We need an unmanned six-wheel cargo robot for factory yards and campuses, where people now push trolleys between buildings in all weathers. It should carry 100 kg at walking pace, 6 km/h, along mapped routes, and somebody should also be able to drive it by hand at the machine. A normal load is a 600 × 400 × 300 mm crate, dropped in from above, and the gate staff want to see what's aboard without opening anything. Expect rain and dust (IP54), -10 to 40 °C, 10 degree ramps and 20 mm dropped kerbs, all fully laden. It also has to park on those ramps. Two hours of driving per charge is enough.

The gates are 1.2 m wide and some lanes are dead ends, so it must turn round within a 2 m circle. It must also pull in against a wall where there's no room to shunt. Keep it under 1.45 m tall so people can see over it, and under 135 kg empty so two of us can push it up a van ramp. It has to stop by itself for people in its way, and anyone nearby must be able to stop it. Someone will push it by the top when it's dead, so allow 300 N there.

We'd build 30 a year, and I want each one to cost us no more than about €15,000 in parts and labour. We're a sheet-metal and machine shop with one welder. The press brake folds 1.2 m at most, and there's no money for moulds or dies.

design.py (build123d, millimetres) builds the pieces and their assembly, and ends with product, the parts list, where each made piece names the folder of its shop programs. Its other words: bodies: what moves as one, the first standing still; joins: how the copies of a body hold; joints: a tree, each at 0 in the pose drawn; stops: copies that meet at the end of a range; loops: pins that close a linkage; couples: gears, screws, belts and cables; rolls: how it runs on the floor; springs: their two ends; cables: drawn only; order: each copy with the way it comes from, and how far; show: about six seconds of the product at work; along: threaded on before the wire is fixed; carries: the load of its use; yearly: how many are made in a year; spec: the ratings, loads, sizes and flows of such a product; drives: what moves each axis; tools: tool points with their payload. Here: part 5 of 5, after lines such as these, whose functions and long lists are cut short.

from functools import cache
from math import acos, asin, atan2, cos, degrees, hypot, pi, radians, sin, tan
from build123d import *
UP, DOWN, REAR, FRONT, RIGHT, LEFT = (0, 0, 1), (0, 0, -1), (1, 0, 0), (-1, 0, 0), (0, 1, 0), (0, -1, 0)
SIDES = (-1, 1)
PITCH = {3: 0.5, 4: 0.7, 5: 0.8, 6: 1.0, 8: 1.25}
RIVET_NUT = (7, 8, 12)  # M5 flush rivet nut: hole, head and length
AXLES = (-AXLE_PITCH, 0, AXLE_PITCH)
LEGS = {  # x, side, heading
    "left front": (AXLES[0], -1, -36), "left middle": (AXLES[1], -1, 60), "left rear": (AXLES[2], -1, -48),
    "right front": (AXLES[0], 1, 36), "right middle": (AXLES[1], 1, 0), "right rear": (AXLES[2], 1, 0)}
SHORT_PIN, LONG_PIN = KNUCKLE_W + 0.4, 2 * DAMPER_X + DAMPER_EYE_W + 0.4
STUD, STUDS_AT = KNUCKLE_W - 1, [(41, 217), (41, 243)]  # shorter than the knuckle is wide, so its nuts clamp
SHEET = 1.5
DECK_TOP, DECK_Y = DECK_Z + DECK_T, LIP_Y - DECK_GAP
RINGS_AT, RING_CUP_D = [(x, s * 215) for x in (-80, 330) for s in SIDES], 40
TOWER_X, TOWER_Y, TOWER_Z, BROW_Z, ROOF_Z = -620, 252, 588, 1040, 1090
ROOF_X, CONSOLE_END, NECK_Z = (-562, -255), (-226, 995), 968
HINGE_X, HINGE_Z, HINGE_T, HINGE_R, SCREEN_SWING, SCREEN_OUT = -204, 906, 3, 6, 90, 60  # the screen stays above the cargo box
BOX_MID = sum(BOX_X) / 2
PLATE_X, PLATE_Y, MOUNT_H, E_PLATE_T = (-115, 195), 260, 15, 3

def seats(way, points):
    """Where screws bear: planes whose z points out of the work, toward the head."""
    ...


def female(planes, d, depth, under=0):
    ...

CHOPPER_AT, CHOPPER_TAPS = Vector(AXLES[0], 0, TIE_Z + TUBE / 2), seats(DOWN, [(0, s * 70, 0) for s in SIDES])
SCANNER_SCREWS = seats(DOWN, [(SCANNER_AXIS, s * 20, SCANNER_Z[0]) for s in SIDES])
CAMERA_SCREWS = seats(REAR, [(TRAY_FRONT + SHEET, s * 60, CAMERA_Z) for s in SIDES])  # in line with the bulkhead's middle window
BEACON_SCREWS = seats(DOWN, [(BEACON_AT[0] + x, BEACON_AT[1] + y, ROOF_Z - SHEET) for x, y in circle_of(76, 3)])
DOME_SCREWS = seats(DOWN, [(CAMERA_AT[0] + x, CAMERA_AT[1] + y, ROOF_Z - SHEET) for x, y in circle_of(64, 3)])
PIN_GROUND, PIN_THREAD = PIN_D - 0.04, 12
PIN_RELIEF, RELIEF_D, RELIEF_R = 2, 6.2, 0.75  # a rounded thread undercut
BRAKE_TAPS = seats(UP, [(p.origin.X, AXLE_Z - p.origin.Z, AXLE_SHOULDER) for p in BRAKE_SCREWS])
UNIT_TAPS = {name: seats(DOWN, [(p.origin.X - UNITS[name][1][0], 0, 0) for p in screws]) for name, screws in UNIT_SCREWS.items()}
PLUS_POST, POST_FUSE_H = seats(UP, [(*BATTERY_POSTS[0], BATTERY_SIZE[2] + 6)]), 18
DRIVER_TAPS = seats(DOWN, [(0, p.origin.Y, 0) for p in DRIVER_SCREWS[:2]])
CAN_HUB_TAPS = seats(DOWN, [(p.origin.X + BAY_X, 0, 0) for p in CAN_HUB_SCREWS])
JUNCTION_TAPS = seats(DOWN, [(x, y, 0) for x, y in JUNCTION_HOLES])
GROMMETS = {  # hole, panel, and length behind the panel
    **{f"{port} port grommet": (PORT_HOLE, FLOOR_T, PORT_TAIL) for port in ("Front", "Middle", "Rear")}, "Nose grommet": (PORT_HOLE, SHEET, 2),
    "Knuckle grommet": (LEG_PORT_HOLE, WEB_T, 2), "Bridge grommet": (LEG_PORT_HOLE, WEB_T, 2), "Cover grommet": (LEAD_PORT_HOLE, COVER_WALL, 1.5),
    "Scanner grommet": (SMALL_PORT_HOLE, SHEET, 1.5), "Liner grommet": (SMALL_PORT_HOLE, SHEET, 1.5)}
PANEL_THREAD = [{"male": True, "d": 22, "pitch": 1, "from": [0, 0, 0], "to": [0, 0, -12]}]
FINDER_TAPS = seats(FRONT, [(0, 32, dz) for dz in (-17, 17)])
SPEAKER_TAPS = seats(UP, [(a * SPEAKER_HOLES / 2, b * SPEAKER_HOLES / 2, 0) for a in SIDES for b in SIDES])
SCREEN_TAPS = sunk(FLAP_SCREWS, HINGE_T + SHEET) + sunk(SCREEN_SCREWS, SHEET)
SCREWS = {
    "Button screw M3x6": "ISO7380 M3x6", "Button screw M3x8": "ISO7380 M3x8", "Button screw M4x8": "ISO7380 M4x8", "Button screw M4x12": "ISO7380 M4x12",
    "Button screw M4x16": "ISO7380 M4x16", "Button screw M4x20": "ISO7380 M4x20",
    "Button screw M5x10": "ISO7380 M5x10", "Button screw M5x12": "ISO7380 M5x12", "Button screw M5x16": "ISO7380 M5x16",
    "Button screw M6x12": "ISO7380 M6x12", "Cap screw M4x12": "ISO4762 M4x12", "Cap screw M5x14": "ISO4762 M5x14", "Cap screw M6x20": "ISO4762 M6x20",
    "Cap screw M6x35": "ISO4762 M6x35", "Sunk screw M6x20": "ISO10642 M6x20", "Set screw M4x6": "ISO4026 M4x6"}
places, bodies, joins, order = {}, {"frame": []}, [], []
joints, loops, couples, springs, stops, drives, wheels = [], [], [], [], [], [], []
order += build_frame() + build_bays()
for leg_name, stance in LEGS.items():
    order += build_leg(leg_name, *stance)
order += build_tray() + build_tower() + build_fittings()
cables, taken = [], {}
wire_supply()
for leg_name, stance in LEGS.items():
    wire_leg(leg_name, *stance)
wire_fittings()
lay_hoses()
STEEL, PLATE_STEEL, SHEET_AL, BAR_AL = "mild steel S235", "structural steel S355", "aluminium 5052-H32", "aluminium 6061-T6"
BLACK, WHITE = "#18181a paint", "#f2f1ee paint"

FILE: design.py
MADE = [
    (STEEL, BLACK, ["Chassis rail", "Chassis cross tube", "Front tube", "Tie tube", "Riser", "Riser cap", "Upper rail left", "Upper rail right", "Upper cross tube", "Bumper arm", "Bumper",
                    "Cable bridge", "Knuckle web"]),
    (PLATE_STEEL, BLACK, ["Leg pad", "Cheek", "Knuckle plate", "Light bracket"]),
    (PLATE_STEEL, "zinc steel", ["Clamp plate"]),
    (BAR_AL, "aluminium", ["Bearing spacer"]),
    (SHEET_AL, BLACK, ["Battery box", "Driver box", "Index tab"]),
    (SHEET_AL, WHITE, ["Front plate", "Switch tab", "Tray floor", "Tray side left", "Tray side right", "Tray front", "Front rim", "Nose", "Rear cap", "Front deck", "Deck hatch",
                       "Tower side", "Tower liner", "Tower post", "Post foot", "Tower front", "Hood", "Roof", "Screen bracket", "Screen tray", "Scanner bracket", "Scanner pan", "Scanner lid"]),
    (SHEET_AL, "aluminium", ["Bulkhead", "Electronics plate", "Battery strap"]),
    (BAR_AL, BLACK, ["Link", "Leg head", "Seal cap", "Worm cap", "Fork", "Axle block", "Hub shell", "Hub cover"]),
    ("aluminium 6063-T6", "aluminium", ["Side angle", "End angle"]),
    ("stainless steel 420", "stainless steel", ["Short pin", "Long pin", "Knuckle stud"]),
    ("stainless steel 304", "stainless steel", ["Worm shim", "Wheel shim", "Knuckle shim"]),
    ("stainless steel 303", "blackened steel", ["Steering shaft"]),
    ("alloy steel 42CrMo4", "zinc steel", ["Axle"]),
    ("alloy steel 42CrMo4", "steel", ["Worm"]),
    ("rubber EPDM", "black rubber", ["Head gasket"]),
    ("PA12", "#18181a plastic", ["Head cover"]),
    ("PC", "clear", ["Box side", "Box end", "Side rim", "End rim"]),
    ("FR4", "green plastic", ["Controller board", "Encoder board"])]
pieces = {name: {"folder": name.lower().replace(" ", "_"), "material": material, "finish": finish} for material, finish, names in MADE for name in names}
for name, grip in (("Short pin", SHORT_PIN), ("Long pin", LONG_PIN), ("Knuckle stud", STUD)):
    pieces[name]["threads"] = [{"male": True, "d": 8, "pitch": PITCH[8], "from": [0, 0, s * (grip / 2 + PIN_RELIEF)], "to": [0, 0, s * (grip / 2 + PIN_THREAD)]} for s in SIDES]


def bought(what, finish, material, grams, threads=()):
    return {"bought": what, "finish": finish, "material": material, "grams": grams, **({"threads": threads} if threads else {})}


DARK, IVORY = "#161618 plastic", "#f2f1ee plastic"
HUB_MOTOR = "frameless outrunner motor 36 V 250 W 6.5 N m, 27 slots, 30 magnets, with Hall sensors"
STEPPER = "NEMA 23 closed-loop stepper motor 36 V 2.2 N m with CAN driver, 5 V output, analogue input and position switch output, IP65"
DAMPER = "coil-over damper 170 mm, stroke 50 with its rubber stops fully squeezed, spring 6 N/mm, free length 126"
BRAKE = "enclosed power-off brake 24 V 10 W 8 N m with floating disc, felt seal, and latching hand release with NC monitoring switch"
TAPER, TORQUE_HINGE = "taper roller bearing 32005 25x47x15", "torque hinge 100 mm 6 N m"
BEACON, DOME, WORK_LIGHT = "LED beacon 12 V 5 W IP65", "dome camera 12 V 4 W IP66", "LED work light 12 V 18 W IP67"
pieces.update({name: {"bought": size} for name, size in SCREWS.items()})
pieces.update({f"Bearing 6003 {part}": {"bought": "BEARING 6003"} for part in ("inner", "outer")})
BEARINGS = {6904: ("sealed ball bearing 6904 20x37x9", 36), 7000: ("angular contact ball bearing 7000 10x26x8", 20), 7903: ("angular contact ball bearing 7903 17x30x7", 17)}
pieces.update({f"Bearing {size} {part}": bought(what, "steel", "steel", round(grams * share, 1)) for size, (what, grams) in BEARINGS.items() for part, share in (("inner", 0.35), ("outer", 0.65))})
pieces.update({name: bought(f"split cable grommet with strain relief for a {hole} mm hole", "black rubber", "rubber EPDM", round(hole ** 2 * (wall + tail + 1.5) / 1200, 1))
               for name, (hole, wall, tail) in GROMMETS.items()})
pieces.update({
    "Lock nut M8": {"bought": "ISO7040 M8"}, "Lock nut M12": {"bought": "ISO10511 M12x1"}, "Thin nut M12": {"bought": "ISO4035 M12x1"},
    "Dowel": {"bought": "ISO2338 8x20"}, "Sealing washer": {"bought": "NYLON M5"}, "Pane washer": {"bought": "NYLON M4"},
    "Support washer": bought("support washer DIN 988 S 22x30x2", "steel", "steel", 5), "Hub shim": bought("shim ring 20x25x0.5", "steel", "steel", 0.7),
    "Worm wheel": bought("throated worm wheel, module 1.5, 30 teeth, for an 18 mm one-start worm, bore 14 with keyway", "bronze", "phosphor bronze", 210),
    "Roof tape": bought("acrylic foam tape 19 x 1, 0.5 m", "clear", "foam", 9),
    "Rail plug": bought("ribbed plug for 40 x 40 tube", DARK, "LDPE", 6), "Tube plug": bought("ribbed plug for 30 x 30 tube", DARK, "LDPE", 4),
    "Side tape": bought("acrylic foam tape 19 x 1, 1 m", "clear", "foam", 17), "End tape": bought("acrylic foam tape 19 x 1, 0.56 m", "clear", "foam", 10),
    "Clinch nut M4": {"bought": "CLINCH M4"}, "Clinch nut M5": {"bought": "CLINCH M5"}, "Standoff": {"bought": "STANDOFF M3x12"}, "Encoder magnet": {"bought": "MAGNET 6x3"},
    "Rivet nut M5": bought("flush rivet nut M5", "zinc steel", "steel", 2, female(seats(UP, [(0, 0, -5)]), 5, RIVET_NUT[2] - 5)),
    "Link bush": bought("self-lubricating flanged polymer bush ISO 3547 10x12x15, flange 18x1", DARK, "acetal (POM)", 1),
    "Key": bought("parallel key DIN 6885 A 5x5x20", "steel", "steel", 4),
    "Taper cone": bought(TAPER, "steel", "steel", 70), "Taper cup": bought(TAPER, "steel", "steel", 40),
    "Axle seal": bought("radial lip seal 19x30x7", "black rubber", "rubber NBR", 6), "Steering seal": bought("radial lip seal 30x40x7", "black rubber", "rubber NBR", 8),
    "Tyre": bought("airless tyre 180x70 with block tread", "black rubber", "rubber NR", 700),
    "Hub stator": bought(HUB_MOTOR, "copper", "steel", 880), "Hall board": bought(HUB_MOTOR, "green plastic", "FR4", 5), "Magnet ring": bought(HUB_MOTOR, "steel", "steel", 400),
    "Brake disc": bought(BRAKE, "blackened steel", "steel", 60), "Brake body": bought(BRAKE, "blackened steel", "steel", 530, female(BRAKE_TAPS, 4, 10)),
    "Brake felt": bought(BRAKE, "grey felt", "felt", 0.6),
    "Steering motor": bought(STEPPER, BLACK, "steel", 900), "Steering rotor": bought(STEPPER, "steel", "steel", 280),
    "Damper body": bought(DAMPER, BLACK, "aluminium", 70), "Damper rod": bought(DAMPER, BLACK, "steel", 70), "Damper spring": bought(DAMPER, "chrome", "spring steel", 60),
    "Battery": bought("lithium battery pack 36 V 28 Ah 60 A (100 A peak) in a sealed case, IP67, with protection board, thermistor and fused charge port",
                      "#2a4f9e plastic", "ABS", 6500, female(PLUS_POST, 8, 10)),
    "Post fuse": bought("battery post fuse 80 A 58 V, M8, with boot", DARK, "PA6-GF30", 45, [{"male": True, "d": 8, "pitch": PITCH[8], "from": [0, 0, 0], "to": [0, 0, -8]}]),
    "Wheel driver": bought("dual hub motor driver 36 V 2 x 15 A (30 A peak), IP65, CAN, with soft start, quick-stop and torque-off inputs and Hall signal outputs", "dark grey paint", "aluminium", 430, female(DRIVER_TAPS, 4, 10)),
    "CAN hub": bought("active CAN hub, 8 terminated ports, six with 36 V behind 5 A fuses, IP67", DARK, "PA6-GF30", 180, female(CAN_HUB_TAPS, 4, 10)),
    "Brake chopper": bought("shunt regulator 44 V with 2.5 ohm resistor on its own heat sink with IP68 fan and 100 C thermostat, 300 W continuous, 750 W peak, IP65",
                            "aluminium", "aluminium", 1150, female(CHOPPER_TAPS, 5, 10)),
    "Brake junction": bought("passive junction box 24 V 4 A, six ports with varistors, coils in parallel and contacts in series, IP67", DARK, "PA6-GF30", 260, female(JUNCTION_TAPS, 4, 10)),
    "Safety relay": bought("configurable two-channel safety relay 12 V with 8k2 edge input, speed and direction monitor, manual and automatic restart, and six outputs",
                           "#e6c619 plastic", "PA6-GF30", 340, female(UNIT_TAPS["Safety relay"], 4, 10)),
    "Amplifier": bought("audio amplifier 12 V 2 x 10 W", DARK, "ABS", 60, female(UNIT_TAPS["Amplifier"], 4, 10)),
    "Accessory fuses": bought("blade fuse block 6 way 12 V with minus bar", DARK, "PA6-GF30", 70, female(UNIT_TAPS["Accessory fuses"], 4, 10)),
    "Antenna": bought("4G and GNSS puck antenna with twin coaxial lead, IP67", IVORY, "ASA", 110, PANEL_THREAD),
    "Deck ring": bought("flush lifting and lashing ring in a sealed cup, M40x1.5", "stainless steel", "stainless steel 316", 55, [{"male": True, "d": RING_CUP_D, "pitch": 1.5, "from": [0, 0, 0], "to": [0, 0, -12]}]),
    "Ring nut": bought("lock nut M40x1.5", DARK, "PA6-GF30", 5, [{"male": False, "d": RING_CUP_D, "pitch": 1.5, "from": [0, 0, 0], "to": [0, 0, 5]}]),
    "Computer": bought("fanless computer 12 V 25 W", "dark grey paint", "aluminium", 1100, female(UNIT_TAPS["Computer"], 4, 10)),
    "Radio unit": bought("4G router with GNSS and inertial unit 12 V 5 W", "dark grey paint", "aluminium", 220, female(UNIT_TAPS["Radio unit"], 4, 10)),
    "Sensor hub": bought("ranging controller 12 V 3 W, 12 channels, CAN, with self-test and two-channel stop outputs", DARK, "ABS", 110, female(UNIT_TAPS["Sensor hub"], 4, 10)),
    "Converter 12 V": bought("DC converter 36 V to 12 V 15 A with three fused outputs", "aluminium", "aluminium", 300, female(UNIT_TAPS["Converter 12 V"], 4, 10)),
    "Converter 24 V": bought("DC converter 36 V to 24 V 5 A", "aluminium", "aluminium", 300, female(UNIT_TAPS["Converter 24 V"], 4, 10)),
    "Distribution block": bought("fused distribution block 12 way 100 A with minus bar", DARK, "PA6-GF30", 180, female(UNIT_TAPS["Distribution block"], 4, 10)),
    "Contactor": bought("DC contactor 100 A, coil 12 V with suppressor, mirror contact", DARK, "PA6-GF30", 250, female(UNIT_TAPS["Contactor"], 4, 10)),
    "Fuse holder": bought("fuse holder with a 60 A and a 7.5 A fuse, 58 V", DARK, "PA6-GF30", 60, female(UNIT_TAPS["Fuse holder"], 4, 10)),
    "Rubber mount": bought("rubber mount 20x15 M5 male-female", "black rubber", "rubber NR", 14,
                           [{"male": True, "d": 5, "pitch": PITCH[5], "from": [0, 0, 0], "to": [0, 0, -6]}, *female(seats(UP, [(0, 0, MOUNT_H)]), 5, 9)]),
    "Drain grommet": bought("open grommet 12 for a 16 mm hole", "black rubber", "rubber EPDM", 1), "Deck drain": bought("flush drain fitting M22 with 9 mm hose barb", IVORY, "PA6", 7, PANEL_THREAD),
    "Front deck seal": bought("closed-cell foam edge seal 8.5 x 10 for 3 mm sheet, 1 m", "black rubber", "foam", 15),
    "Hatch seal": bought("closed-cell foam edge seal 8.5 x 10 for 3 mm sheet, 2.7 m", "black rubber", "foam", 40),
    "Lead grommet": bought("sleeve grommet for a 7 mm hole", "black rubber", "silicone", 0.2), "Axle grommet": bought("sealing sleeve 6 for an 8 mm hole", "black rubber", "silicone", 0.5),
    "Panel nut": bought("panel nut M22x1", DARK, "PA6", 3, [{"male": False, "d": 22, "pitch": 1, "from": [0, 0, 0], "to": [0, 0, 5]}]),
    "Sonar": bought("ultrasonic sensor 12 V IP67", IVORY, "ABS", 15, PANEL_THREAD),
    "Stop button": bought("emergency stop button 22 mm, 2 NC, IP65", "#b5121b plastic", "PA6", 60, PANEL_THREAD),
    "Push button": bought("push button 12 mm IP67", DARK, "PA6", 8, [{"male": True, "d": 12, "pitch": 1, "from": [0, 0, 0], "to": [0, 0, -14]}]),
    "Joystick": bought("Hall joystick 22 mm 3.3 V IP67, signals 0.3 to 3 V, with enabling button", DARK, "PA6", 70, PANEL_THREAD),
    "Power lamp": bought("LED panel lamp 22 mm 12 V", "#e0303a plastic", "PC", 15, PANEL_THREAD),
    "Charging socket": bought("charging socket 42 V 10 A with cap", DARK, "PA6", 35, PANEL_THREAD),
    "Isolator": bought("battery isolator switch 100 A", "#b5121b plastic", "PA6", 110, PANEL_THREAD),
    "Beacon base": bought(BEACON, "#f1e3c8 plastic", "ABS", 200, female(BEACON_SCREWS, 5, 12, SHEET)), "Beacon lens": bought(BEACON, "#e8101c plastic", "PC", 140),
    "Dome camera": bought(DOME, IVORY, "ABS", 450, female(DOME_SCREWS, 4, 10, SHEET)), "Dome window": bought(DOME, "#3a3234 plastic", "PC", 40), "Dome lens": bought(DOME, DARK, "PC", 10),
    "Work light": bought(WORK_LIGHT, BLACK, "aluminium", 380, female(seats(DOWN, [(0, 0, 0)]), 6, 12)), "Light reflector": bought(WORK_LIGHT, "chrome", "PC", 15),
    "Scanner": bought("safety laser scanner 12 V 4 W IP65, 5 m protective range, switched field sets, two field outputs", DARK, "PC", 190, female(SCANNER_SCREWS, 4, 10, SHEET)),
    "Depth camera": bought("stereo depth camera USB 5 V 3 W IP65", DARK, "aluminium", 320, female(CAMERA_SCREWS, 4, 10, SHEET)),
    "Range finder": bought("infrared range finder 5 V IP65", DARK, "ABS", 30, female(FINDER_TAPS, 3, 8)),
    "Light bar": bought("self-adhesive LED light bar 12 V 4 W IP65, smoked lens", "#2b2620 plastic", "PC", 90),
    "Speaker": bought("weatherproof speaker 4 ohm 10 W", DARK, "PP", 180, female(SPEAKER_TAPS, 4, 7)),
    "Hinge leaf": bought(TORQUE_HINGE, "stainless steel", "stainless steel 304", 110), "Hinge flap": bought(TORQUE_HINGE, "stainless steel", "stainless steel 304", 100),
    "Screen": bought("touch screen 10 inch 12 V 6 W IP65", DARK, "glass", 560, female(SCREEN_TAPS, 4, 9)),
    "Safety edge": bought("hollow safety edge switch 28 x 35 on a self-adhesive rail, 1050 mm, 8k2, 3 mm to switch and 24 mm overtravel", "#1d1816 rubber", "rubber EPDM", 450)})


def steered(angle):
    """Each leg's steering value for a heading from straight ahead."""
    return {f"{leg} steer": angle - heading for leg, (_, _, heading) in LEGS.items()}


def lifted(x, angle):
    return {f"{leg} lift": angle * (at == x) for leg, (at, _, _) in LEGS.items()}


product = {
    "name": "Six-wheel outdoor cargo robot", "yearly": 30,
    "pieces": pieces, "bodies": bodies, "joins": joins, "joints": joints, "loops": loops, "couples": couples, "springs": springs, "stops": stops,
    "drives": drives, "order": order,
    # 36 V, 43 A at rated load and 90 A for seconds: battery, 80 A post fuse, isolator, 60 A fuse, contactor, distribution block, on 16 mm2.
    #   The charging socket goes to the pack's fused charge port.
    #   Three dual wheel drivers take 24 A each at peak, on 2 x 4 mm2 behind 30 A fuses.
    #   Each hub motor has three phases of 1.5 mm2 (9 A rated, 20 A peak) and five Hall wires in one sheath.
    #   Six steering steppers take 3 A each from the CAN hub, with their CAN pair in the same sheath; each feeds its encoder board 5 V and reads its analogue angle.
    #   The brake chopper and its fan hang on the distribution block, and burn what the wheels give back with the pack full or cut off.
    #     Descents over 4 degrees are taken at 3 km/h, so that 220 kg give it 280 W at most after rolling drag, and its sink rises 50 K. Its thermostat stops the robot.
    # 24 V, 5 A: a converter behind the contactor feeds the brake junction through the safety relay, 0.4 A a brake; without it the brakes close.
    #   Each brake's lead has four cores, for its coil and its release switch. The brakes hold 1.4 times the laden robot's pull on 10 degrees.
    #   It parks with its wheels straight; six levers free it for pushing, and while any one is latched the relay gives the drives no torque.
    # 12 V, 15 A: a converter on the 7.5 A fuse ahead of the contactor, with its return on the minus bar, feeds computer, controller board and accessory fuses.
    #   The accessory fuses feed radio unit, roof camera, screen, the speakers' amplifier, and the safety relay with the scanner.
    #   The board switches the work lights (1.5 A each), beacon, light bar and lamp, and reads the joystick. The sensor hub hangs on it, and serves ten sonars and two range finders.
    #   The computer takes the data of cameras, scanner, screen and radio unit, the start button, and feeds the depth camera by USB. The radio unit's antenna is on the roof.
    # CAN: one line from the computer past board and sensor hub to the CAN hub, terminated at both ends. Each stepper, and the chain of wheel drivers, has a port of its own.
    # Stop circuit: the safety relay works the drivers' quick-stop and torque-off inputs, the brakes' 24 V and the contactor, each on its own output. No sensor is ever muted.
    #   It reads speed and direction from the Hall signals of both middle wheels, and from their steppers, by the CAN hub's lead, whether they are steered over 30 degrees.
    #   In every stop the motors brake and the brakes close at once, and torque goes off at standstill or after 1 s. The board's run output can only ask for the brakes to open.
    #   Latched, with the contactor open and its mirror contact watched, until the button at the rear corner is pressed and let go:
    #     both contacts of each of the three stop buttons, the six brake release switches in series, and a speed over the limit.
    #   Restarting by itself 2 s after it is clear, with the contactor shut: the scanner's field, the safety edge, the sonars' fields and the chopper's thermostat.
    #     Scanner and edge bar forward travel only and the sonars the other ways, so the robot can back off with all of them at work.
    #   The relay picks the scanner's field by the speed that it reads: 3.4 m to 6 km/h, 1.4 m to 3 km/h and 0.6 m to 0.2 m/s, each wider than the tyres.
    #     With the brakes alone, 0.16 s of delay and 220 kg on a 10 degree descent, it stops in 2.9, 1.0 and 0.21 m; the edge lies 0.15 m ahead of the scanner. On the level it stops in 0.84 m.
    #     A warning field of 5 m slows it to 3 km/h. A 10 degree ramp meets the scan 1.74 m ahead at the nearest, so it slows the robot and doesn't stop it.
    #   The relay holds reversing and going sideways to 0.2 m/s, behind sonar fields of 0.8 m. The edge is for what lies under the scan: at 0.2 m/s, 0.06 s and the brakes use 20 of its 24 mm.
    #   The joystick counts only while its enabling button is held, and a broken lead reads as out of range.
    # Each lead ends in a keyed plug; the plugs are not drawn
    "cables": cables,
    "tools": [{"on": "Deck hatch-1", "at": [BOX_MID, 0, DECK_TOP], "payload_kg": 100}],
    "carries": [{"on": ["Deck hatch-1"], "newtons": 1000}],
    "rolls": {"along": FRONT, "wheels": wheels},
    "show": [
        {"move": steered(0), "seconds": 0.8},
        {"light": True, "seconds": 0.3},
        {"move": {"roll": 600}, "seconds": 1.5},
        {"move": lifted(AXLES[0], 25), "seconds": 0.5},
        {"move": lifted(AXLES[1], 25), "seconds": 0.5},
        {"move": lifted(AXLES[2], 25), "seconds": 0.5},
        {"move": {**lifted(AXLES[2], 0), **steered(90)}, "seconds": 1},
        {"move": {"screen tilt": SCREEN_OUT}, "seconds": 1}],
    "spec": {"grams": 105000, "volts": 36, "ip": 54, "mates": [["Leg head-1", "NEMA 23"]],
             "loads": [{"on": "Roof-1", "newtons": 300, "way": FRONT, "at": [ROOF_X[1] - 5, 0, ROOF_Z]}]}}  # pushed by hand with its brakes freed
